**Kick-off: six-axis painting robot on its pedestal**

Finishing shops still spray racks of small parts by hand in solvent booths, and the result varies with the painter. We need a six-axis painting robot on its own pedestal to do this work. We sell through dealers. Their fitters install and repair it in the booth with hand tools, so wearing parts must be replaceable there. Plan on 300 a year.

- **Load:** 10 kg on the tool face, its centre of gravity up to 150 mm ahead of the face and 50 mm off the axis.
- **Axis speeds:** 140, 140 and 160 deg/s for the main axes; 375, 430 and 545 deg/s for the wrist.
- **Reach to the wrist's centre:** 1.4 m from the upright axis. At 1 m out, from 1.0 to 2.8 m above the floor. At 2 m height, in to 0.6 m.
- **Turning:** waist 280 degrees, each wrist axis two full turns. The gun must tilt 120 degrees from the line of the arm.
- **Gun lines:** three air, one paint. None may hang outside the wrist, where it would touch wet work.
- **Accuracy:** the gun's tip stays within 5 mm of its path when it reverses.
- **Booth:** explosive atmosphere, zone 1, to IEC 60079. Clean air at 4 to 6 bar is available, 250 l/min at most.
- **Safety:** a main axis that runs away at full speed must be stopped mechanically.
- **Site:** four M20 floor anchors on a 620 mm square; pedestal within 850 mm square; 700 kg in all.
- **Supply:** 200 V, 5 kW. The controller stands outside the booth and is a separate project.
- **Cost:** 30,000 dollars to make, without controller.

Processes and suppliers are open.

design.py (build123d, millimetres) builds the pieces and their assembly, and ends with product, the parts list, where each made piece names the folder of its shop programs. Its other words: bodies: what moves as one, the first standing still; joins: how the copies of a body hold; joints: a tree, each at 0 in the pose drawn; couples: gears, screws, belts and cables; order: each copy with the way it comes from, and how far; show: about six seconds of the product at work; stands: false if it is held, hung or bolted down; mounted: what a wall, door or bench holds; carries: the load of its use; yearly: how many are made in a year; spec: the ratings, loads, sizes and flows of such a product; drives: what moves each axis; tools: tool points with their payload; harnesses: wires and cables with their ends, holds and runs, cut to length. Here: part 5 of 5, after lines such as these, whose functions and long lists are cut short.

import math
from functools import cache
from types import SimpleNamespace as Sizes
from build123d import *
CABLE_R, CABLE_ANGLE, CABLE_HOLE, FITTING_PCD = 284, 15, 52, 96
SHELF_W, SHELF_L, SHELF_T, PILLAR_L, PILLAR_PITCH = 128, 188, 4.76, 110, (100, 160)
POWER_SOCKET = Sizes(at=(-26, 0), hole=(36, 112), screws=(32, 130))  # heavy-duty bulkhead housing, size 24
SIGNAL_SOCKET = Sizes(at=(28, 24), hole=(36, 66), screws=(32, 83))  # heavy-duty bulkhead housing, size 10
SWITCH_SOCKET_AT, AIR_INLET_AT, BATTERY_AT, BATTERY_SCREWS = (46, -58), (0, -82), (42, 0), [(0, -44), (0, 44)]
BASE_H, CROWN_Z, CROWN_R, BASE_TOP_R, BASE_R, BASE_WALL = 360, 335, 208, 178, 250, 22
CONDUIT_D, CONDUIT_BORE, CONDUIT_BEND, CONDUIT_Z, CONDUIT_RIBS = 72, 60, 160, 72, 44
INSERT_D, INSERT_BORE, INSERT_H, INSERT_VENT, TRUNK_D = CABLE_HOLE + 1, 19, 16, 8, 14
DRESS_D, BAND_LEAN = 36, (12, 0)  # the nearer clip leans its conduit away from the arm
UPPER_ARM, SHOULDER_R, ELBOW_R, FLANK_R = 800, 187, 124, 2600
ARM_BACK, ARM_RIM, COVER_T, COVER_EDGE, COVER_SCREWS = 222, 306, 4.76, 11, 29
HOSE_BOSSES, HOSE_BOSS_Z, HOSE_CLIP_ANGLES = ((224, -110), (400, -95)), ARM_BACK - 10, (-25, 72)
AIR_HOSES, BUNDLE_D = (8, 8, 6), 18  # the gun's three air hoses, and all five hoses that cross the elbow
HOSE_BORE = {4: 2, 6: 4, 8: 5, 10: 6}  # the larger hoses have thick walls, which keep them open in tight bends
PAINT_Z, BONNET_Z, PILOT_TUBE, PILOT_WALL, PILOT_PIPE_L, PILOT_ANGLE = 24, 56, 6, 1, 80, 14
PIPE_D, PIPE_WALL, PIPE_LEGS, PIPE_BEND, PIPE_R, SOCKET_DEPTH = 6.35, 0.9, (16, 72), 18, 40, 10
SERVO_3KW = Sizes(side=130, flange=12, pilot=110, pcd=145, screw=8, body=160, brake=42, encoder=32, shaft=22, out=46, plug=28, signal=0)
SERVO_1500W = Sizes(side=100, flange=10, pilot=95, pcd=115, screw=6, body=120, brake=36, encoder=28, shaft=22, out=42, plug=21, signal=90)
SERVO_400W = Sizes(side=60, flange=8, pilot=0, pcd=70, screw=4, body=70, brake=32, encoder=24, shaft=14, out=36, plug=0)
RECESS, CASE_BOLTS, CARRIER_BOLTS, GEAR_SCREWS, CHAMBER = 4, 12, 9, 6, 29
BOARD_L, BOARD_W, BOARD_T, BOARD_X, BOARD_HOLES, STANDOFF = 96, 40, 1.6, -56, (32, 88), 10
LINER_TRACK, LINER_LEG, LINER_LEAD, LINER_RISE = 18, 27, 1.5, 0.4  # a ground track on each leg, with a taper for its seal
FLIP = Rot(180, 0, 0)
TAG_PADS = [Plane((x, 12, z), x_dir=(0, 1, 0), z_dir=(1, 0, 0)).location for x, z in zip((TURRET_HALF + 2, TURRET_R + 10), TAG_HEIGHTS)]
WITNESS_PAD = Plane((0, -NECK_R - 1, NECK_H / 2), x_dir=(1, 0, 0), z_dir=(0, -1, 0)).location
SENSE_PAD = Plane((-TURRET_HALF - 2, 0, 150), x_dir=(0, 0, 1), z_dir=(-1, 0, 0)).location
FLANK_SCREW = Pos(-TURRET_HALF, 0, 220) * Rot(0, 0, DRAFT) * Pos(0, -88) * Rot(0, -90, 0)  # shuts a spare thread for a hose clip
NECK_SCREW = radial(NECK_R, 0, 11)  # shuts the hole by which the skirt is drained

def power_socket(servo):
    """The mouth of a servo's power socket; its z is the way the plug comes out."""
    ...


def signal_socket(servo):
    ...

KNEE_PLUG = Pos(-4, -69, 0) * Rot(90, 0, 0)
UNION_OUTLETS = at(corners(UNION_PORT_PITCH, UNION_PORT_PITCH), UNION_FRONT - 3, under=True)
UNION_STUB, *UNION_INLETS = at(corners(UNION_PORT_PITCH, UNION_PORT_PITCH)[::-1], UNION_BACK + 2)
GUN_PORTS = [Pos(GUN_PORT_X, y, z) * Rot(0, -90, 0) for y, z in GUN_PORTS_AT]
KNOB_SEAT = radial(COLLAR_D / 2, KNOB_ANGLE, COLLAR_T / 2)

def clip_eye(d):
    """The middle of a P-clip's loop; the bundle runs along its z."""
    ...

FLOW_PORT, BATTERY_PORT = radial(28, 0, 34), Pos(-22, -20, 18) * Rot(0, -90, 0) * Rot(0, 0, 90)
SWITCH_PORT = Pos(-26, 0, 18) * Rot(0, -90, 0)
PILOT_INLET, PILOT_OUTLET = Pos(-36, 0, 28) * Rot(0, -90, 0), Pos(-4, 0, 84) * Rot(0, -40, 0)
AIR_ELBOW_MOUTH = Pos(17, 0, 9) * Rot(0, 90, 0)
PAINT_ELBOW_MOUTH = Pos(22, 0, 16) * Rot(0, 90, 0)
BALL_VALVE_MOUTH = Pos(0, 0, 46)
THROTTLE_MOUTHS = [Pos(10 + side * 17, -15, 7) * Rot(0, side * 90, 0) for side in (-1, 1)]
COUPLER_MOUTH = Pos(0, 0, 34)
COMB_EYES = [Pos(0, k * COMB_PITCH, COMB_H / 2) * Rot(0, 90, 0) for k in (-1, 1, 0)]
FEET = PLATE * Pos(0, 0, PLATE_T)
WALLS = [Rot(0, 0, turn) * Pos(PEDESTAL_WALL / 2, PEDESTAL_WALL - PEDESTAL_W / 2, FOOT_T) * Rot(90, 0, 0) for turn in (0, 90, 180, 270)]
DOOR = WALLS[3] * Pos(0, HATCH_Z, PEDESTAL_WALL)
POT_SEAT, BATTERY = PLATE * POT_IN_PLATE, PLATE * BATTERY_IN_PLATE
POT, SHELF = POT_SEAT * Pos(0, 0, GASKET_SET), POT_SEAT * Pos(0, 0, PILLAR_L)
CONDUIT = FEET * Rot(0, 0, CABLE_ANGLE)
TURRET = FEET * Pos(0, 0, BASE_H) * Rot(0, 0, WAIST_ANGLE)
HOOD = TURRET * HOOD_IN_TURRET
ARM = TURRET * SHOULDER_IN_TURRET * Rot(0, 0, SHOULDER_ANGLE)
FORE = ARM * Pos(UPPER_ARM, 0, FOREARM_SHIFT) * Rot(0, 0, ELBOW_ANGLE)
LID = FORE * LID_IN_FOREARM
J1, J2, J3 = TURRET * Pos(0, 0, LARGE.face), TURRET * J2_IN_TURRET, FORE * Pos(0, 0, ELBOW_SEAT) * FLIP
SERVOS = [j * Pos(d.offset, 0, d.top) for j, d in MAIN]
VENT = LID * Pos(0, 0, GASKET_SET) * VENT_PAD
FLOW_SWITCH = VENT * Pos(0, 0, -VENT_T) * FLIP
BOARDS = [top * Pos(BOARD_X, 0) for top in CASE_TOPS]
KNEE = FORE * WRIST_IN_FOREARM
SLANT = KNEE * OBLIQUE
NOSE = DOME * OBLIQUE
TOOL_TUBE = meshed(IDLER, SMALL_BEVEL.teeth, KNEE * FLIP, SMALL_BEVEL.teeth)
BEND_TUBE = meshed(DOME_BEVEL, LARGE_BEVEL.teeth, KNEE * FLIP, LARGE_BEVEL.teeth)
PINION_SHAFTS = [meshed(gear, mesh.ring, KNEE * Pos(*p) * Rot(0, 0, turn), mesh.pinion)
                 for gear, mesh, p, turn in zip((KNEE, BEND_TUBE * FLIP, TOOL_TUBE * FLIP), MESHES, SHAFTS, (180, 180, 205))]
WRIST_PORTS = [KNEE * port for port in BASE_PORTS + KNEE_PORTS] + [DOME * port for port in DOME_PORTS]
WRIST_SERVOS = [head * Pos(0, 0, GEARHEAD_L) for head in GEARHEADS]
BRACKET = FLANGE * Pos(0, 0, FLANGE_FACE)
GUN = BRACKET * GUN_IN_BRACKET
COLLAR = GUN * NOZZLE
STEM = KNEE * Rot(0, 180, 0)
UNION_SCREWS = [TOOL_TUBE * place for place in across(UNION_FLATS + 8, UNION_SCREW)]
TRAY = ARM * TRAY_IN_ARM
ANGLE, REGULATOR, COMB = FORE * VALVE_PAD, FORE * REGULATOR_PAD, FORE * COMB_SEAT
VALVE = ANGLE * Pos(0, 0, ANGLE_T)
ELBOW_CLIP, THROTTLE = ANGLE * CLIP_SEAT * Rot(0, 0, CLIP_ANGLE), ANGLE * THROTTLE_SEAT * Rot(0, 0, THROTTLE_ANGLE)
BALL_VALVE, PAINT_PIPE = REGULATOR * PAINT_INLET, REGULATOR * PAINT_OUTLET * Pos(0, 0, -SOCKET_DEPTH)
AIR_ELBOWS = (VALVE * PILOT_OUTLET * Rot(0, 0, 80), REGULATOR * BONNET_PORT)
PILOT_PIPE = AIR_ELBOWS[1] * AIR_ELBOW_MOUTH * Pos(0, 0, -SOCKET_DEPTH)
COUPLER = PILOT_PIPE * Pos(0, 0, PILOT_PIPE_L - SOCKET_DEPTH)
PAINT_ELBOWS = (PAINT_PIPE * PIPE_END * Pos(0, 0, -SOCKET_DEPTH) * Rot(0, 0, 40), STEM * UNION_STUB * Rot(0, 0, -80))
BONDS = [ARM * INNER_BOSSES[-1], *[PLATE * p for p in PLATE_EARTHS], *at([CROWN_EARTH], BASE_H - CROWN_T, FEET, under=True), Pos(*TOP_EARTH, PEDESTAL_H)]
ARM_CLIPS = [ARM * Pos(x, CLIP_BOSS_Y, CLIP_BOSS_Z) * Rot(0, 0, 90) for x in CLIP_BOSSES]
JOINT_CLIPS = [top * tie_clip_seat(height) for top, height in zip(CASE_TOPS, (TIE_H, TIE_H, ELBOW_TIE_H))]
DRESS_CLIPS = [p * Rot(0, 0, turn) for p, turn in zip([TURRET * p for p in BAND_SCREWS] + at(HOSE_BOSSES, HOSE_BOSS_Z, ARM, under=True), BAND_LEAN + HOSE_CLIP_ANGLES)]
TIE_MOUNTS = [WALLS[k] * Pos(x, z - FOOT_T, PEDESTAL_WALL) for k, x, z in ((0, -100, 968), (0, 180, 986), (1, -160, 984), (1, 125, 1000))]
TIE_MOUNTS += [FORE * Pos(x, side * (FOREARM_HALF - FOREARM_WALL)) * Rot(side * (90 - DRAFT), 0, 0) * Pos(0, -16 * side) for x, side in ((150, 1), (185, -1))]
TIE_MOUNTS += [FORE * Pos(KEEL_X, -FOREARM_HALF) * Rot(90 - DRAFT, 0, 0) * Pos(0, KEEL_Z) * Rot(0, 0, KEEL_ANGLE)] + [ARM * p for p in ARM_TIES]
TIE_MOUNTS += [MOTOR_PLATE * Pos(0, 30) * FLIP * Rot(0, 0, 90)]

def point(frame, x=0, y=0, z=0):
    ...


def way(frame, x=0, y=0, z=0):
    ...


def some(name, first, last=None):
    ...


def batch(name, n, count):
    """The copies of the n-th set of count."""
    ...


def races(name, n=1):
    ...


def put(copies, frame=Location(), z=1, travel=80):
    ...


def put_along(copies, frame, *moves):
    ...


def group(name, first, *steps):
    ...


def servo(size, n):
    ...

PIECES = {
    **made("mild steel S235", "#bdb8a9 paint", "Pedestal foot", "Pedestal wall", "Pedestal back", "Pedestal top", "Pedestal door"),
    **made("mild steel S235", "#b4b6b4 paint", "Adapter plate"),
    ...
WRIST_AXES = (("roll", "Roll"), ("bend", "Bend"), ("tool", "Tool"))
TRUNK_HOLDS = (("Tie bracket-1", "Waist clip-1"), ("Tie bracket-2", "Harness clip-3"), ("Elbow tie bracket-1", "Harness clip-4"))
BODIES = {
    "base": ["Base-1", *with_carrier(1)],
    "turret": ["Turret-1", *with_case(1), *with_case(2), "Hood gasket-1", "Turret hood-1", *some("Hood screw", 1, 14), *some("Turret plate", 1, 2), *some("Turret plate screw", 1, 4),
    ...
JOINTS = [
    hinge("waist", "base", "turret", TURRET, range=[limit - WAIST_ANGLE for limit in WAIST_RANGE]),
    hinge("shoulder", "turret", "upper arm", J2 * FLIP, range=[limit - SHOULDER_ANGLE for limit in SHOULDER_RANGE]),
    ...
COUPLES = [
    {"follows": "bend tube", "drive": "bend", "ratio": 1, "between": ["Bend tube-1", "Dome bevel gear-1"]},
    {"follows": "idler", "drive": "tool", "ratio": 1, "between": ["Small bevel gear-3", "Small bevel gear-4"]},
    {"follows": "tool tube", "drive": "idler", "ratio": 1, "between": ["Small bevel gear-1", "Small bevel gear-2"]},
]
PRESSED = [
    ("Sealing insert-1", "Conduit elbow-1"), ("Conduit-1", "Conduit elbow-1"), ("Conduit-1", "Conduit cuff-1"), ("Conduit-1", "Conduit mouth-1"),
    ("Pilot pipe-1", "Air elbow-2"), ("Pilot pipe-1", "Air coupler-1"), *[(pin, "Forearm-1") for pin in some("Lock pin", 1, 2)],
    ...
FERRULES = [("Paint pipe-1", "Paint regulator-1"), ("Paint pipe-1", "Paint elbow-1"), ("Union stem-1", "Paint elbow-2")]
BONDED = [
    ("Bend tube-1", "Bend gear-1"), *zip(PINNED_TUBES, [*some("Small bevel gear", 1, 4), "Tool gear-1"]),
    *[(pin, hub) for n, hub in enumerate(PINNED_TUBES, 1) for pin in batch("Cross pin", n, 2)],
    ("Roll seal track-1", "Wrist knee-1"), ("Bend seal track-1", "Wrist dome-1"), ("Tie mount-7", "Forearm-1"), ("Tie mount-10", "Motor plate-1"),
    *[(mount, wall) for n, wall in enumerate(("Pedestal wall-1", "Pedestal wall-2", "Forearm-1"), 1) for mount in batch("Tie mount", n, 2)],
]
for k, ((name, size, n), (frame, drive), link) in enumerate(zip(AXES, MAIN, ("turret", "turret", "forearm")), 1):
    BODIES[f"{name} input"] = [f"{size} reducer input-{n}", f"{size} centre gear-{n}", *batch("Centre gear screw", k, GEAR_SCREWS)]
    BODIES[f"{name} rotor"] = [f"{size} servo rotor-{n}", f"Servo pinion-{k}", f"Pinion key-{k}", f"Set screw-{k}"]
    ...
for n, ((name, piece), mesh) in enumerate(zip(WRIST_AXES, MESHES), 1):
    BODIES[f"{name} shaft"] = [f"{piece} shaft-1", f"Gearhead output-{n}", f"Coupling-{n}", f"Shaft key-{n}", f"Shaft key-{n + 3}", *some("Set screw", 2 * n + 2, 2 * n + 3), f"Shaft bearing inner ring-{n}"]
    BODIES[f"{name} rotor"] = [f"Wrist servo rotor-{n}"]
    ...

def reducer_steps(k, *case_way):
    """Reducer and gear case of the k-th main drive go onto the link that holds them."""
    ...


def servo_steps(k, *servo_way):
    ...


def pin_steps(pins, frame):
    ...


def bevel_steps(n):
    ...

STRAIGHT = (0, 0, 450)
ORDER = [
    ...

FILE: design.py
    *[put(f"Tie mount-{n}", place) for n, place in enumerate(TIE_MOUNTS[:4], 1)],
    put(some("Levelling stud", 1, 4)), put(some("Levelling washer", 1, 4), travel=100), put(some("Levelling nut", 1, 4), travel=100),
    group("adapter plate", "Adapter plate-1", put([*some("Pillar", 1, 4), "Battery box-1"], POT), put(some("Battery screw", 1, 2), POT),
          group("connector plate", "Connector plate-1", put(["Power socket-1", "Signal socket-1", "Switch socket-1", "Purge inlet-1"], POT), put(some("Socket screw", 1, 8), POT)),
          put("@connector plate", POT), put(some("Connector plate screw", 1, 4), POT)),
    put("@adapter plate", travel=200), put(some("Levelling nut", 5, 8)),
    group("base", "Base-1", put("Carrier dowel-1"), group("conduit mouth", "Conduit mouth-1", {"put": ["Mouth O-ring-1"], "in_place": "opened"}),
          put("@conduit mouth", z=-1, travel=350), put(some("Conduit screw", 1, 3), z=-1, travel=350)),
    put(some("Foot stud", 1, 4)), put("@base"), put(some("Foot washer", 1, 4), travel=40), put(some("Foot nut", 1, 4), travel=40),
    group("turret", "Turret-1", *reducer_steps(1, (0, 0, 110), (-30, 0, 0), (0, 450, 0)), *reducer_steps(2, STRAIGHT),
          *servo_steps(1, (0, 0, 50), (-19, 0, 0), (0, 0, 8), (0, 450, 0)), *servo_steps(2, STRAIGHT),
          put(some("Turret plate", 1, 2), TURRET * TAG_PADS[0]), put(some("Turret plate screw", 1, 4), TURRET * TAG_PADS[0]), put("Purge fitting-1", TURRET * SENSE_PAD), put("Flank screw-1", TURRET * FLANK_SCREW),
          put("Neck screw-1", TURRET * NECK_SCREW), put("Witness strip-1", TURRET * WITNESS_PAD), put(some("Witness screw", 1, 3), TURRET * WITNESS_PAD)),
    put("Crown O-ring-1"), put("@turret"), *[put_along(batch(f"Large carrier {part}", 1, CARRIER_BOLTS), FEET, (0, 0, -280), (0, -500, 0)) for part in ("washer", "screw")],
    group("conduit elbow", "Conduit elbow-1", put("Sealing insert-1", z=-1)),
    put_along("@conduit elbow", CONDUIT, (0, 0, 10), (-300, 0, 0)), put(some("Conduit screw", 4, 5), travel=30),
    {"put": ["Conduit-1"], "in_place": "threaded"},  # the limp hose is bent in through an arch and pushed home at both ends
    *[{"put": [ring], "along": "Conduit-1"} for ring in ("Conduit cuff-1", *some("Conduit clamp", 1, 2))],
    group("upper arm", "Upper arm-1", put(some("Carrier dowel", 2, 3), ARM, -1),
          put([*some("Hose clip", 3, 4), *some("Tie mount", 8, 9)], ARM, -1), put([*some("Clip screw", 5, 6), *some("Mount screw", 1, 4)], ARM, -1)),
    put("@upper arm", ARM, travel=150), put(batch("Large carrier washer", 2, CARRIER_BOLTS), ARM), put(batch("Large carrier screw", 2, CARRIER_BOLTS), ARM),
    group("forearm", "Forearm-1", *[put_along(f"Tie mount-{n}", FORE, (0, y, 0), (0, 0, -100)) for n, y in ((5, -30), (6, 30))],
          *reducer_steps(3, STRAIGHT), *servo_steps(3, STRAIGHT),
          group("wrist drives", "Motor plate-1", put("Tie mount-10", KNEE, -1), *[step for n in (1, 2, 3) for step in (
              put([f"Gearhead case-{n}", f"Gearhead output-{n}", *servo("Wrist", n)], KNEE, -1), put(batch("Gearhead screw", n, 4), KNEE),
              put_along(f"Shaft key-{n}", PINION_SHAFTS[n - 1], (0, 8, 0), (0, 0, 60)), put(f"Coupling-{n}", KNEE))]),
          put(["Motor plate dowel-1", "Diamond dowel-1"], LID), put("@wrist drives", LID, travel=250), put(some("Motor plate screw", 1, 4), LID), put(some("Lock pin", 1, 2), KNEE), put("Lock plate-1", KNEE), put("Tube seal-1", KNEE),
          *[step for n, (name, piece) in enumerate(WRIST_AXES, 1) for step in (
              group(f"{name} shaft", f"{piece} shaft-1", put(races("Shaft", n), KNEE, -1, 200), put(f"Shaft key-{n + 3}", PINION_SHAFTS[n - 1] * Rot(-90, 0, 0))),
              put(f"@{name} shaft", KNEE, travel=260), put(some("Set screw", 2 * n + 2, 2 * n + 3), PINION_SHAFTS[n - 1] * Rot(90, 0, 0), travel=20))],
          group("pinion cage", "Pinion cage-1", *[put([f"Needle bearing cup-{n}", f"Needle bearing needles-{n}"], KNEE) for n in (1, 2, 3)]),
          put(["Cage dowel-1", "Diamond dowel-2"], KNEE), put("@pinion cage", KNEE), put(some("Cage screw", 1, 4), KNEE),
          group("valve bracket", "Valve bracket-1", put(["Elbow clip-1", "Throttle-1"], FORE), put(["Clip screw-10", "Throttle screw-1"], FORE), put("Clip nut-4", FORE, -1, 130)),
          group("pilot valve", "Pilot valve-1", put("Air elbow-1", AIR_ELBOWS[0])),
          group("regulator", "Paint regulator-1", put("Ball valve-1", BALL_VALVE), put("Air elbow-2", AIR_ELBOWS[1]), put("Pilot pipe-1", PILOT_PIPE), put("Air coupler-1", COUPLER),
                put("Paint pipe-1", PAINT_PIPE), put("Paint elbow-1", PAINT_ELBOWS[0])),
          put("Hose comb-1", COMB), put(some("Comb screw", 1, 2), COMB), put("Tie mount-7", TIE_MOUNTS[6]),
          put("@valve bracket", VALVE), put("@pilot valve", VALVE), put("@regulator", VALVE), put(some("Regulator screw", 1, 4), VALVE, travel=17)),
    put("@forearm", ARM, -1, 150), put(some("Small carrier washer", 1, CARRIER_BOLTS), ARM), put(some("Small carrier screw", 1, CARRIER_BOLTS), ARM),

    group("wrist", "Wrist base-1", put(races("Roll"), KNEE), put("Roll ring-1", KNEE), put(some("Roll ring screw", 1, 8), KNEE), put("Roll seal-1", KNEE),
          group("knee", "Wrist knee-1", put("Roll seal track-1", KNEE, -1), put("Knee liner-1", SLANT, travel=120), put(batch("Liner screw", 1, 2), SLANT)), put("@knee", KNEE),
          group("ring gears", "Roll gear-1", put(races("Tube", 1), KNEE), put(races("Tube", 2), KNEE, -1), put("Tube shim-1", KNEE), put("Bend tube-1", KNEE),
                put("Tube shim-2", KNEE, -1), put("Bend gear-1", KNEE, -1), *pin_steps(some("Bend gear pin", 1, 2), BEND_TUBE), put(races("Core", 1), KNEE), put(races("Core", 2), KNEE, -1),
                group("tool tube", "Tool tube-1", *bevel_steps(1), put("Core shim-1", KNEE, -1, 140)), put("@tool tube", KNEE, travel=140),
                put("Core shim-2", KNEE, -1), put("Tool gear-1", KNEE, -1), *pin_steps(batch("Cross pin", 5, 2), TOOL_TUBE)),
          put("@ring gears", KNEE, -1, 150), put(some("Roll gear screw", 1, 8), KNEE, -1),
          group("dome", "Wrist dome-1", put("Bend seal track-1", SLANT, -1), put("Dome liner-1", NOSE, travel=120), put(batch("Liner screw", 2, 2), NOSE),
                group("bend ring", "Bend ring-1", put("Bend seal-1", SLANT)), put("@bend ring", SLANT, -1), put(races("Bend"), SLANT, -1),
                group("dome gears", "Dome bevel gear-1", put(races("Core", 3), SLANT, -1), put(races("Core", 4), SLANT), group("idler", "Idler tube-1", *bevel_steps(2), put("Core shim-3", SLANT)),
                      put("@idler", SLANT, -1), put("Core shim-4", SLANT), put("Idler spacer-1", SLANT), *bevel_steps(3)),
                put("@dome gears", SLANT, -1), put(some("Dome screw", 1, 8), SLANT, -1)),
          put("@dome", SLANT), put(some("Bend ring screw", 1, 8), SLANT, travel=22),
          group("nose", "Wrist nose-1", put(races("Core", 5), NOSE, -1), put(races("Core", 6), NOSE), put("Core shim-6", NOSE), put("Flange seal-1", NOSE), put("Tool flange-1", NOSE),
                put("Core shim-5", NOSE, -1), *bevel_steps(4), put(some("Flange dowel", 1, 2), NOSE)),
          put("@nose", NOSE), put(some("Nose screw", 1, 4), NOSE), put("Grease plug-4", KNEE * KNEE_PLUG),
          *[put(f"Wrist plug-{n}", port, travel=20) for n, port in enumerate(WRIST_PORTS, 1)],
          put(["Union rotor-1", "Union stem-1"], KNEE, -1, 100), *[put(f"Union screw-{n}", place, travel=10) for n, place in enumerate(UNION_SCREWS, 1)]),
    put("Wrist O-ring-1", KNEE), put("@wrist", KNEE, travel=130), put(some("Wrist screw", 1, 4), KNEE, travel=35),
    put_along("Paint elbow-2", FORE, (-SOCKET_DEPTH - 2, 0, 0), (0, 0, 130)),
    put(some("Harness clip", 1, 2), ARM), put(some("Clip screw", 1, 2), ARM), put(some("Hose clip", 1, 2), DRESS_CLIPS[0]), put(some("Clip screw", 3, 4), DRESS_CLIPS[0]),
    group("gun", "Gun bracket-1", put("Spray gun-1", GUN), put(some("Gun screw", 1, 2), GUN, -1),
          group("pointer", "Pointer collar-1", put("Pointer-1", COLLAR)), put("@pointer", COLLAR), put("Collar screw-1", COLLAR * KNOB_SEAT, travel=20)),
    put("@gun", NOSE), put(some("Flange screw", 1, 6), NOSE, travel=20),
    # the harnesses are laid here, while every cover is still off
    put("Earth screw-1", ARM), put_along("Earth screw-2", POT, (0, 0, 30), (0, 25, 0), (0, 0, 300), (-300, 0, 0)),
    put(["Earth screw-3", "Earth screw-4", "Earth screw-6"], travel=30), put_along("Earth screw-5", FEET, (0, 0, -200), (0, 500, 0)),
    group("connector pot", "Connector pot-1", put(["Large gland-1", *some("Small gland", 1, 3)], POT)),
    *[put_along(copies, POT, (0, 0, 320), (-300, 0, 0)) for copies in ("Pot gasket-1", "@connector pot", some("Pot screw", 1, 10))],
    put("Pedestal door-1", DOOR), put(some("Door screw", 1, 8), DOOR),
    put("Hood gasket-1", HOOD, travel=120), put("Turret hood-1", HOOD, travel=120), put(some("Hood screw", 1, 14), HOOD),
    group("lid", "Elbow lid-1", put("Purge exhaust valve-1", LID), put("Flow switch-1", LID, -1)),
    put("Lid gasket-1", LID, travel=200), put("@lid", LID, travel=200), put(some("Lid screw", 1, 16), LID),
    put("Hose tray-1", TRAY, travel=45), put(some("Tray screw", 1, 4), TRAY, travel=45),
    put("Arm gasket-1", ARM), put("Arm cover-1", ARM), put(some("Cover screw", 1, COVER_SCREWS), ARM),
]


# ---------------------------------------------------------------- wiring
# The cabinet stands outside the booth. Its cables and its air hose pass the glands of the connector pot and are plugged in inside it. Its rails:
#   200 V three-phase, 5 kVA: six servo stages; waist and shoulder 16 A (40 at peaks), elbow 8 A, each wrist axis 2.4 A, by the power socket
#   24 V, 4 A: six brake outputs, by the power socket; springs set the brakes when it is off
#   24 V, 0.5 A: by the signal socket to the two encoder boards, which make 5 V beside the encoders
#   3.6 V: the battery in the pot keeps the turn counts
#   8 V, 8 mA, intrinsically safe: the pressure switch and the flow switch, by their own socket and screened pairs, watched for breaks and shorts
# Its main breaker, earth leakage trip and a fuse on each rail protect the wires, and its earth comes in by the power socket. Adapter plate, pedestal, base
# and upper arm have earth leads, turret and forearm are earthed through their servos, and the gun through its antistatic hose.
# Stop buttons and door switches cut the servo stages and the brake rail on two channels.
# So does a safety monitor, separate from the motion control, before wrist or gun can reach turret or base.
# Purge air blows into the pot and sweeps conduit, turret, upper arm and forearm in turn, through the hollow joints, to the valve on the elbow's lid.
# The first three rails come on after the flow switch has seen 120 l/min for five minutes, five changes of the air, and go off with the pressure switch.
# After the five minutes a valve in the cabinet's air line closes, and a throttle beside it passes only what holds the pressure.
# The trunk crosses the three main joints as fine-stranded wires and thin pairs in a loose braid, clamped untwisted with each joint at the middle of its range.
# Each encoder's screen runs by its drain wire from the encoder's plug over the board, where the pillars earth it, to its own contact of the signal socket.

def led(frame, *points):
    return [point(frame, *p) for p in points]


def plug(copy, kind, frame, **more):
    return {"on": copy, "by": kind, "at": point(frame), "out": way(frame, z=1), "row": way(frame, x=1), **more}


def lug(copy, frame, **out):
    return {"on": copy, "by": "ring M6", "at": point(frame), "out": way(frame, **out), "row": way(frame, z=1)}


def hold(frame, **by):
    return {**by, "at": point(frame), "along": way(frame, z=1)}


def tied(n, d):
    return hold(TIE_MOUNTS[n - 1] * Pos(0, 0, 8.5 + d / 2) * Rot(0, 90, 0), tie=f"Tie mount-{n}")


def loose_end(frame, body):
    return {"by": "open", "at": point(frame), "out": way(frame, z=1), "body": body}


# Axis: servo, its place and size, power plug, wire, amps of motor and brake, board and port of its encoder
MOTORS = {
    "waist": (servo("Large", 1), SERVOS[0], SERVO_3KW, "M23 6", "AWG12", 16, 0.9, 1, 1),
    "shoulder": (servo("Large", 2), SERVOS[1], SERVO_3KW, "M23 6", "AWG12", 16, 0.9, 1, 4),
    "elbow": (servo("Small", 1), SERVOS[2], SERVO_1500W, "M17 6", "AWG16", 8, 0.8, 2, 1),
    **{name: (servo("Wrist", n), WRIST_SERVOS[n - 1], SERVO_400W, "Mini-Fit 2x3", "AWG20", 2.4, 0.35, 2, n + 1) for n, (name, _) in enumerate(WRIST_AXES, 1)},
}
COLOURS, DRAIN = ("red", "black", "white", "brown", "green"), "grey"
WIRED_AFTER = "Flange screw-1"


def motor_wires(k, name):
    size, amps, brake = MOTORS[name][4:7]
    cores = [*[(phase, f"{size} PTFE flex {colour} 600 V", amps) for phase, colour in zip("UVW", COLOURS)], ("PE", f"{size} PTFE flex green-yellow 600 V", 0),
             ("BRAKE+", "AWG22 PTFE flex yellow", brake), ("BRAKE-", "AWG22 PTFE flex blue", brake)]
    return [["PE" if net == "PE" else f"J{k + 1}_{net}", f"power.{6 * k + pin}", f"{name}.{pin}", wire, load] for pin, (net, wire, load) in enumerate(cores, 1)]


def board_wires(n):
    return [[net, source, f"board{n}.{pin}", f"AWG24 PTFE flex {colour}", amps] for pin, (net, source, colour, amps) in enumerate((
        ("+24V", f"signal.{2 * n - 1}", "red", 0.1), ("GND", f"signal.{2 * n}", "black", 0.1),
        ("CELL", f"battery.{2 * n - 1}", "orange", 0.001), ("GND", f"battery.{2 * n}", "grey", 0.001)), 1)]


def data_pair(k, name):
    board, port = MOTORS[name][-2:]
    cores = zip((f"SD{port}P", f"SD{port}N", "SCREEN"), (*COLOURS[2:4], DRAIN))
    return {"kind": "2x0.08 screened robot cable, twisted pair with drain wire", "d": 3.5, "from": "signal", "to": f"board{board}",
            "cores": [[net, str(3 * k + 5 + n), str(3 * port + 2 + n), colour, 0.02] for n, (net, colour) in enumerate(cores)]}


def switch_pair(k, end):
    return {"kind": "2x0.08 blue screened robot cable", "d": 3.5, "from": "switches", "to": end,
            "cores": [[f"{end.upper()}+", str(2 * k + 1), "1", "brown", 0.008], [f"{end.upper()}-", str(2 * k + 2), "3", "blue", 0.008]]}


def terminals(copy, where, count, row, pitch, depth=12):
    """The spring terminals on the back of a socket, in rows."""
    back = SHELF * Pos(*where, SHELF_T - depth) * FLIP
    return plug(copy, "spring", back, fitted_in_place=True,
                pins={str(k + 1): point(back, pitch * (k % row - (row - 1) / 2), pitch * (k // row - (count - 1) // row / 2)) for k in range(count)})


def encoder_leads(title, names, runs, **holds):
    ends, cables = {}, []
    for name in names:
        copies, place, size, *_, board, port = MOTORS[name]
        angled = {"exit": way(place, z=-1)} if name == "shoulder" else {}
        ends[name] = plug(copies[2], "M12 8" if size.plug else "Micro-Fit 2x3", place * signal_socket(size), keyed="axis marker and lead length", **angled)
        ends[f"{name}_port"] = {"board": f"Encoder board-{board}", "ref": f"J{port + 1}", "keyed": "axis marker"}
        cores = zip(("VENC", "GND", "VBAT", f"SD{port}P", f"SD{port}N", "SCREEN"), (*COLOURS, DRAIN))
        cables.append({"kind": "5x0.14 screened cable, twisted pair with drain wire", "d": 4, "from": f"{name}_port", "to": name,
                       "cores": [[net, str(pin), str(pin), colour, 0.08] for pin, (net, colour) in enumerate(cores, 1)]})
    return {"name": title, "after": WIRED_AFTER, "ends": ends, "holds": holds, "runs": runs, "cables": cables}


def braided(*via):
    return {"via": list(via), "cover": "braid"}


ARM_HARNESS = {
    "name": "Arm", "after": WIRED_AFTER,
    "ends": {"power": terminals("Power socket-1", POWER_SOCKET.at, 38, 4, 8), "signal": terminals("Signal socket-1", SIGNAL_SOCKET.at, 24, 4, 7),
             "switches": terminals("Switch socket-1", SWITCH_SOCKET_AT, 4, 2, 5, 9), "battery": plug("Battery box-1", "JST XH 4", BATTERY * BATTERY_PORT, fitted_in_place=True),
             **{name: plug(copies[0 if size.plug else 2], kind, place * power_socket(size), keyed="axis marker and lead length") for name, (copies, place, size, kind, *_) in MOTORS.items()},
             **{f"board{n}": {"board": f"Encoder board-{n}", "ref": "J1"} for n in (1, 2)},
             "earth": lug("Earth screw-2", BONDS[1], y=-1), "arm": lug("Earth screw-1", BONDS[0], x=-1),
             "pressure": plug("Pressure switch-1", "M8 3", BOARDS[0] * Pos(0, 0, 42), keyed="marker"), "flow": plug("Flow switch-1", "M8 3", FLOW_SWITCH * FLOW_PORT, exit=way(FORE, x=-1))},
    "holds": {"gland": hold(CONDUIT * Pos(-CABLE_R, 0, INSERT_H / 2), by="Sealing insert-1"),
              **{f"tie{n}": hold(place * clip_eye(d), by=clip) for n, (place, d, (_, clip)) in enumerate(zip(JOINT_CLIPS, (INSERT_BORE, TRUNK_D, TRUNK_D), TRUNK_HOLDS), 1)},
              **{f"clip{n}": hold(place * clip_eye(TRUNK_D), by=f"Harness clip-{n}") for n, place in enumerate(ARM_CLIPS, 1)},
              "wall": tied(5, 9), "plate": tied(10, 3.5)},
    "runs": [["power", 135, "gland"], ["signal", 160, "gland"], ["switches", 195, "gland"], ["battery", 100, "gland"], ["power", 145, "earth"], ["clip1", 80, "arm"],
             braided("gland", 815, *led(CONDUIT, (-270, 0, 58), (-220, 0, CONDUIT_Z), (-130, 0, 76), (-47, 0, 119), (0, 0, 232), (0, 0, BASE_H + 110)), "tie1"),
             braided("tie1", 365, *led(TURRET, (8, 45, 295), (30, 100, 325), (38, 128, 390), (15, 112, 445), (-12, 72, 456)), "tie2"),
             braided("tie2", 625, *led(J2, (0, 0, 40)), *led(ARM, (0, 0, 245), (15, 0, 280), (50, -2, 294), (170, -3, 282)), "clip1"), braided("clip1", 222, "clip2"),
             braided("clip2", 675, *led(ARM, (630, -3, 282), (750, -2, 294), (785, 0, 280), (UPPER_ARM, 0, 245)), *led(J3, (0, 0, 40)), "tie3"),
             braided("tie3", 350, *led(FORE, (0, 0, -186), (12, 48, -178), (30, 72, -120), (65, 82, -55)), "wall"),
             braided("tie1", 240, *led(TURRET, (10, 60, 296), (45, 105, 305), (90, 90, 290)), "waist"),
             ["tie1", 180, *led(TURRET, (-30, 10, 295)), "pressure"],
             braided("tie1", 320, *led(TURRET, (-40, 50, 296), (-105, 85, 305), (-135, 95, 355), (-122, 75, 398)), "shoulder"),
             braided("tie1", 310, *led(TURRET, (18, 10, 295), (26, 0, 350), (40, 10, 420), (59, -5, 470)), "board1"),
             braided("tie3", 220, *led(FORE, (18, -32, -186), (70, -55, -170)), "elbow"),
             braided("tie3", 290, *led(FORE, (-18, -5, -186), (-52, 30, -160), (-56, 36, -80)), "board2"),
             braided("wall", 110, "roll"), braided("wall", 210, *led(FORE, (195, 40, -15), (200, -25, -15)), "bend"),
             braided("wall", 215, *led(FORE, (195, 45, 15), (200, -15, 45)), "tool"), ["wall", 355, *led(FORE, (260, 55, 30), (400, 5, 15)), "plate", 150, *led(FORE, (430, 0, -68), (405, 25, -70)), "flow"]],
    "wires": [*[wire for k, name in enumerate(MOTORS) for wire in motor_wires(k, name)], *board_wires(1), *board_wires(2),
              ["PE", "power.37", "earth.1", "4 mm2 green-yellow", 0], ["PE", "power.38", "arm.1", "AWG16 PTFE flex green-yellow 600 V", 0]],
    "cables": [*[data_pair(k, name) for k, name in enumerate(MOTORS)], switch_pair(0, "pressure"), switch_pair(1, "flow")],
}


# ---------------------------------------------------------------- hoses and the pedestal's cable

def wrapped(*via):
    return {"via": list(via), "cover": "conduit 29"}


def tube(colour, stuff, d, first, last):
    return {"kind": f"{colour} {stuff} hose {d}x{HOSE_BORE[d]}", "d": d, "from": first, "to": last, "finish": f"{colour} plastic"}


def heading(frame, place, toward):
    return frame * Plane(place, z_dir=toward).location


def booth_wall(y):
    """A supply point on the booth's wall; from it a conduit hangs in a loop that lets the waist turn."""
    return loose_end(heading(FEET, (-1100, y, 360), (1, 0, -1.5)), "base")


def clipped(n):
    return hold(DRESS_CLIPS[n - 1] * clip_eye(DRESS_D), by=f"Hose clip-{n}")


GAP = ARM * Pos(0, 0, HOSE_BOSS_Z - clip_eye(DRESS_D).position.Z)  # the hoses hang between the planes that the two arms sweep
AIR_LINES = {name: (colour, "PU", d) for name, colour, d in zip(("atomising", "fan", "trigger"), ("blue", "red", "white"), AIR_HOSES)}
PAINT_LINE = ("white", "antistatic PTFE", 6)
# Air comes in one conduit and paint in the other. They cross the elbow together: the U in the tray pays out what winds onto the elbow's skirt.
GUN_HOSES = {
    "name": "Gun hoses", "after": WIRED_AFTER,
    "ends": {"air": booth_wall(-220), "paint": booth_wall(-60), "pilot": plug("Pilot valve-1", "fitting", VALVE * PILOT_INLET),
             "cock": plug("Ball valve-1", "fitting", BALL_VALVE * BALL_VALVE_MOUTH),
             **{name: plug("Union stem-1", "fitting", STEM * port, after="Union screw-1") for name, port in zip(AIR_LINES, UNION_INLETS)}},
    "holds": {"band1": clipped(1), "band2": clipped(2), "cuff1": clipped(3), "cuff2": clipped(4), "mouth": hold(heading(GAP, (467, -161, 0), (5, 3, 0))),
              "gather": tied(8, BUNDLE_D), "turn": tied(9, BUNDLE_D), "elbow": hold(ELBOW_CLIP * clip_eye(BUNDLE_D), by="Elbow clip-1"), "keel": tied(7, 6),
              **{f"{name}_comb": hold(COMB * eye, by="Hose comb-1") for name, eye in zip(AIR_LINES, COMB_EYES)}},
    # the conduits arch over the shoulder to give it its whole range
    "runs": [wrapped("air", 1605, *led(FEET, (-930, -195, 0), (-740, -170, -130), (-540, -145, -50)), *led(TURRET, (-400, -55, -235), (-298, -55, -108), (-240, -55, -20)), "band1", 1140,
                     *led(TURRET, (-215, -20, 200), (-245, 40, 320), (-215, 110, 460), (-110, 130, 595), (0, 65, 650), (90, -50, 635), (170, -150, 585)), "cuff1", 268,
                     *led(GAP, (290, -165), (335, -196), (382, -205), (427, -191)), "mouth"),
             wrapped("paint", 1640, *led(FEET, (-940, -55, 10), (-760, -50, -110), (-570, -45, -20)), *led(TURRET, (-410, 31, -220), (-300, 31, -118), (-244, 31, -28)), "band2", 1320,
                     *led(TURRET, (-210, 38, 220), (-205, 90, 350), (-165, 165, 490), (-60, 185, 595), (70, 115, 625), (190, -30, 620)), *led(GAP, (290, -108, -45), (345, -132, -10)), "cuff2"),
             ["mouth", 172, *led(GAP, (506, -141), (556, -116, 4)), "gather"],
             {"via": ["cuff2", 215, *led(GAP, (475, -103), (560, -98, 8)), "gather"], "cover": "white conduit 12"},
             ["gather", 170, *led(GAP, (634, -5, 13), (648, 46, 13)), "turn", 1010,
              *led(GAP, (450, 68, 17), (270, 68, 17), (226, 52, 17), (208, 9, 17), (226, -34, 17), (270, -50, 17), (450, -45, 17), (550, -45, 10), (668, -51, -18)), "elbow"],
             ["elbow", 408, *led(FORE, (146, -88, 107), (162, -40, 107), (194, 2, 107), (241, 20, 106), (303, 20, 104), (374, 4, 103)), "atomising_comb", 230,
              *led(FORE, (520, -10, 104), (565, -8, 92), (597, -8, 35)), "atomising"],
             ["elbow", 418, *led(FORE, (142, -86, 107), (155, -36, 107), (188, 9, 107), (240, 27, 106), (304, 27, 104), (375, 12, 103)), "trigger_comb", 242,
              *led(FORE, (520, 1, 104), (563, 4, 92), (596, 8, 15)), "trigger"],
             ["elbow", 448, *led(FORE, (143, -80, 108), (150, -14, 108), (180, 30, 108), (230, 47, 107), (287, 42, 105), (333, 31, 104), (400, 13, 103)), "fan_comb", 246,
              *led(FORE, (510, 1, 108), (560, -12, 98), (597, -14, 20)), "fan"],
             ["elbow", 225, *led(FORE, (141, -125, 104), (139, -156, 101), (114, -176, 84), (82, -176, 60), (62, -161, 35), (69, -149, 22)), "pilot"],
             ["elbow", 160, *led(FORE, (160, -103, 94), (194, -111, 62)), "keel"],
             # the paint hose keeps a coil as its spare length
             ["keel", 445, *led(FORE, (278, -140, 12), (302, -186, 6), (294, -235, 14), (260, -256, 32), (226, -242, 50), (216, -207, 58), (234, -170, 54), (275, -148, 40),
                                (325, -140, 24)), "cock"]],
    "cables": [*[tube(*line, "air", name) for name, line in AIR_LINES.items()], tube("blue", "nylon", 4, "air", "pilot"), tube(*PAINT_LINE, "paint", "cock")],
}


def jumper(name, line, first, last, *run):
    """One hose between two fittings on the forearm."""
    return {"name": name, "after": "Wrist screw-1", "ends": {"in": plug(first[0], "fitting", first[1]), "out": plug(last[0], "fitting", last[1])},
            "runs": [["in", *run, "out"]], "cables": [tube(*line, "in", "out")]}


JUMPERS = [
    jumper("Throttle feed", ("blue", "PU", PILOT_TUBE), ("Air elbow-1", AIR_ELBOWS[0] * AIR_ELBOW_MOUTH), ("Throttle-1", THROTTLE * THROTTLE_MOUTHS[0]), 108),
    jumper("Pilot line", ("blue", "PU", PILOT_TUBE), ("Throttle-1", THROTTLE * THROTTLE_MOUTHS[1]), ("Air coupler-1", COUPLER * COUPLER_MOUTH), 148),
    jumper("Paint line", ("blue", "antistatic PTFE", 10), *[(f"Paint elbow-{n}", place * PAINT_ELBOW_MOUTH) for n, place in enumerate(PAINT_ELBOWS, 1)], 305,
           *led(FORE, (566, -110, 70), (564, -62, 108), (568, -11, 124), (585, 22, 122), (610, 26, 100), (618, 18, 65))),
]
# Both bevel pairs of the tool train are 1:1, so the tool tube turns by the sum of the three rolls, just as the flange does. These four hoses run from the union's rotor
# in that tube to the gun: both of their ends turn together, and no roll twists them. The union takes all of the turning, without end
GUN_LINES = {**{name: (colour, "PU", 6) for name, (colour, *_) in AIR_LINES.items()}, "paint": PAINT_LINE}
WRIST_HOSES = {
    "name": "Wrist hoses", "after": "Wrist plug-5",
    "ends": {**{f"{name}_in": plug("Union rotor-1", "fitting", TOOL_TUBE * port) for name, port in zip(GUN_LINES, UNION_OUTLETS)},
             **{name: plug("Spray gun-1", "fitting", GUN * port, after=WIRED_AFTER) for name, port in zip(GUN_LINES, GUN_PORTS)}},
    "holds": {"root": hold(KNEE * Pos(0, 0, -LINER_LEG - 4)), "mouth": hold(BRACKET * Pos(0, 0, -10))},
    "runs": [*[[f"{name}_in", 38, "root"] for name in GUN_LINES], ["root", 190, *led(SLANT, (0, 0, 35), (0, 0, 70)), point(NOSE, z=35), "mouth"],
             *[["mouth", length, name] for name, length in zip(GUN_LINES, (82, 78, 78, 82))]],
    "cables": [tube(*line, f"{name}_in", name) for name, line in GUN_LINES.items()],
}
BOOTH_CABLE = {
    "name": "Booth cable",
    "ends": {"left": loose_end(heading(WALLS[0], (-420, 945, 22), (1, 0.08, 0)), "base"), "right": loose_end(heading(WALLS[1], (470, 335, 22), (-1, 0.6, 0)), "base")},
    "holds": {f"mount{n}": tied(n, 16) for n in (1, 2, 3, 4)},
    "runs": [["left", 323, "mount1", 282, "mount2", 430, *led(WALLS[0], (350, 972, 26)), *led(WALLS[1], (-345, 970, 26)), "mount3", 287, "mount4", 820,
              *led(WALLS[1], (215, 925, 22), (275, 795, 22), (293, 660, 22), (315, 480, 22)), "right"]],
    "cables": [{"kind": "12x1.5 control cable", "d": 16, "from": "left", "to": "right", "amps": 1}],
}
SENSE_LINE = {  # gives the pressure switch the booth's pressure to compare with
    "name": "Sense line", "after": WIRED_AFTER, "runs": [["switch", 95, "booth"]], "cables": [{"kind": "PU hose 6x4", "d": 6, "from": "switch", "to": "booth"}],
    "ends": {"switch": plug("Pressure switch-1", "fitting", BOARDS[0] * SWITCH_PORT), "booth": plug("Purge fitting-1", "fitting", TURRET * SENSE_PAD * Pos(0, 0, -9) * FLIP)},
}
EARTH_LEADS = [
    {"name": name, "after": WIRED_AFTER, "ends": {"plate": first, "far": last}, "runs": [["plate", *run, "far"]], "wires": [["PE", "plate.1", "far.1", "4 mm2 green-yellow", 0]]}
    for name, first, last, run in (
        ("Base bond", lug("Earth screw-3", BONDS[2], x=1), lug("Earth screw-5", BONDS[4], x=-1), [420, *led(FEET, (-215, 60, 45), (-150, 55, 150), (-115, 53, 270))]),
        ("Pedestal bond", lug("Earth screw-4", BONDS[3], y=1), lug("Earth screw-6", BONDS[5], x=1), [130, *led(FEET, (-75, 350, -12))]))
]
HARNESSES = [
    ARM_HARNESS, GUN_HOSES, *JUMPERS, WRIST_HOSES, SENSE_LINE, *EARTH_LEADS, BOOTH_CABLE,
    encoder_leads("Waist encoder", ["waist"], [["waist_port", 330, *led(TURRET, (60, 30, 488), (85, 115, 440), (97, 130, 375)), "waist"]]),
    encoder_leads("Shoulder encoder", ["shoulder"], [["shoulder_port", 330, *led(TURRET, (20, 15, 500), (-60, 40, 490), (-100, 70, 440)), "shoulder"]]),
    encoder_leads("Elbow encoder", ["elbow"], [["elbow_port", 210, *led(FORE, (-68, 15, -80), (-40, 0, -135)), "elbow"]]),
    encoder_leads("Wrist encoders", [name for name, _ in WRIST_AXES],
                  [*[[f"{name}_port", length, "gather"] for (name, _), length in zip(WRIST_AXES, (59, 57, 57))], braided("gather", 345, *led(FORE, (-50, -35, -80), (-10, -75, -50), (70, -90, -16)), "wall"),
                   ["wall", 225, *led(FORE, (212, -50, -45), (195, 20, -45)), "roll"], ["wall", 80, "bend"], ["wall", 105, "tool"]],
                  gather=hold(FORE * Pos(BOARD_X, 12, -45)), wall=tied(6, 9)),
]

WELDED = [(wall, plate) for wall in (*some("Pedestal wall", 1, 3), "Pedestal back-1") for plate in ("Pedestal foot-1", "Pedestal top-1")]  # MAG fillet welds
WELDED += [("Pedestal wall-1", "Pedestal wall-2"), ("Pedestal wall-2", "Pedestal wall-3"), ("Pedestal wall-3", "Pedestal back-1"), ("Pedestal back-1", "Pedestal wall-1")]

product = {
    "name": "Six-axis painting robot on its pedestal",
    "yearly": 300,
    "pieces": PIECES,
    "bodies": BODIES,
    "joins": [*[[a, b, "weld"] for a, b in WELDED], *[[a, b, "press"] for a, b in PRESSED], *[[a, b, "crimp"] for a, b in FERRULES],
              *[[a, b, "glue"] for a, b in BONDED], *[[clamp, "Conduit-1", "clamp"] for clamp in some("Conduit clamp", 1, 2)],
              ["Pointer-1", "Pointer collar-1", "solder"]],  # silver-brazed by torch
    "joints": JOINTS,
    "couples": COUPLES,
    # rated: the servo through its gearing; peak: what the reducer or the wrist's gears bear
    "drives": [
        {"joint": "waist", "by": ["Large servo stator-1", "Large servo rotor-1"], "rated": 1460, "peak": 3675, "speed": 140, "brake": True},
        {"joint": "shoulder", "by": ["Large servo stator-2", "Large servo rotor-2"], "rated": 1460, "peak": 3675, "speed": 140, "brake": True},
        {"joint": "elbow", "by": ["Small servo stator-1", "Small servo rotor-1"], "rated": 435, "peak": 1225, "speed": 160, "brake": True},
        {"joint": "roll", "by": ["Wrist servo stator-1", "Wrist servo rotor-1"], "rated": 54, "peak": 85, "speed": 375, "brake": True},
        {"joint": "bend", "by": ["Wrist servo stator-2", "Wrist servo rotor-2"], "rated": 52, "peak": 85, "speed": 430, "brake": True, "with": "roll"},
        {"joint": "tool", "by": ["Wrist servo stator-3", "Wrist servo rotor-3"], "rated": 22, "peak": 45, "speed": 545, "brake": True, "with": "bend"},  # and with roll
    ],
    "tools": [{"on": "Tool flange-1", "at": point(BRACKET), "payload_kg": 10}],
    "harnesses": HARNESSES,
    "order": ORDER,
    "show": [{"move": {"waist": 35, "shoulder": 14, "elbow": 30, "roll": 20, "bend": -25, "tool": 60}, "seconds": 1.2},
             {"move": {"waist": -25, "shoulder": 14, "elbow": 30, "roll": -20, "bend": 25, "tool": 90}, "seconds": 1.2},
             {"move": {"waist": -25, "shoulder": -8, "elbow": 18, "roll": -20, "bend": 25, "tool": 90}, "seconds": 0.6},
             {"move": {"waist": 140, "shoulder": -8, "elbow": 18, "roll": 30, "bend": -30, "tool": 50}, "seconds": 1.8},
             {"move": {"waist": 0, "shoulder": 0, "elbow": 0, "roll": 0, "bend": 0, "tool": 0}, "seconds": 1.4}],
    "spec": {"grams": 616000, "volts": 200, "watts": 5000,
             "flows": [{"of": "air", "bar": 0.02, "in": point(SHELF, *AIR_INLET_AT, -20), "out": point(VENT, z=10), "bore": 8}]},
    "carries": [{"on": ["Tool flange-1"], "newtons": 100}],
    "stands": False,
    "mounted": ["Pedestal foot-1"],  # on four M20 floor anchors, which belong to the building
}
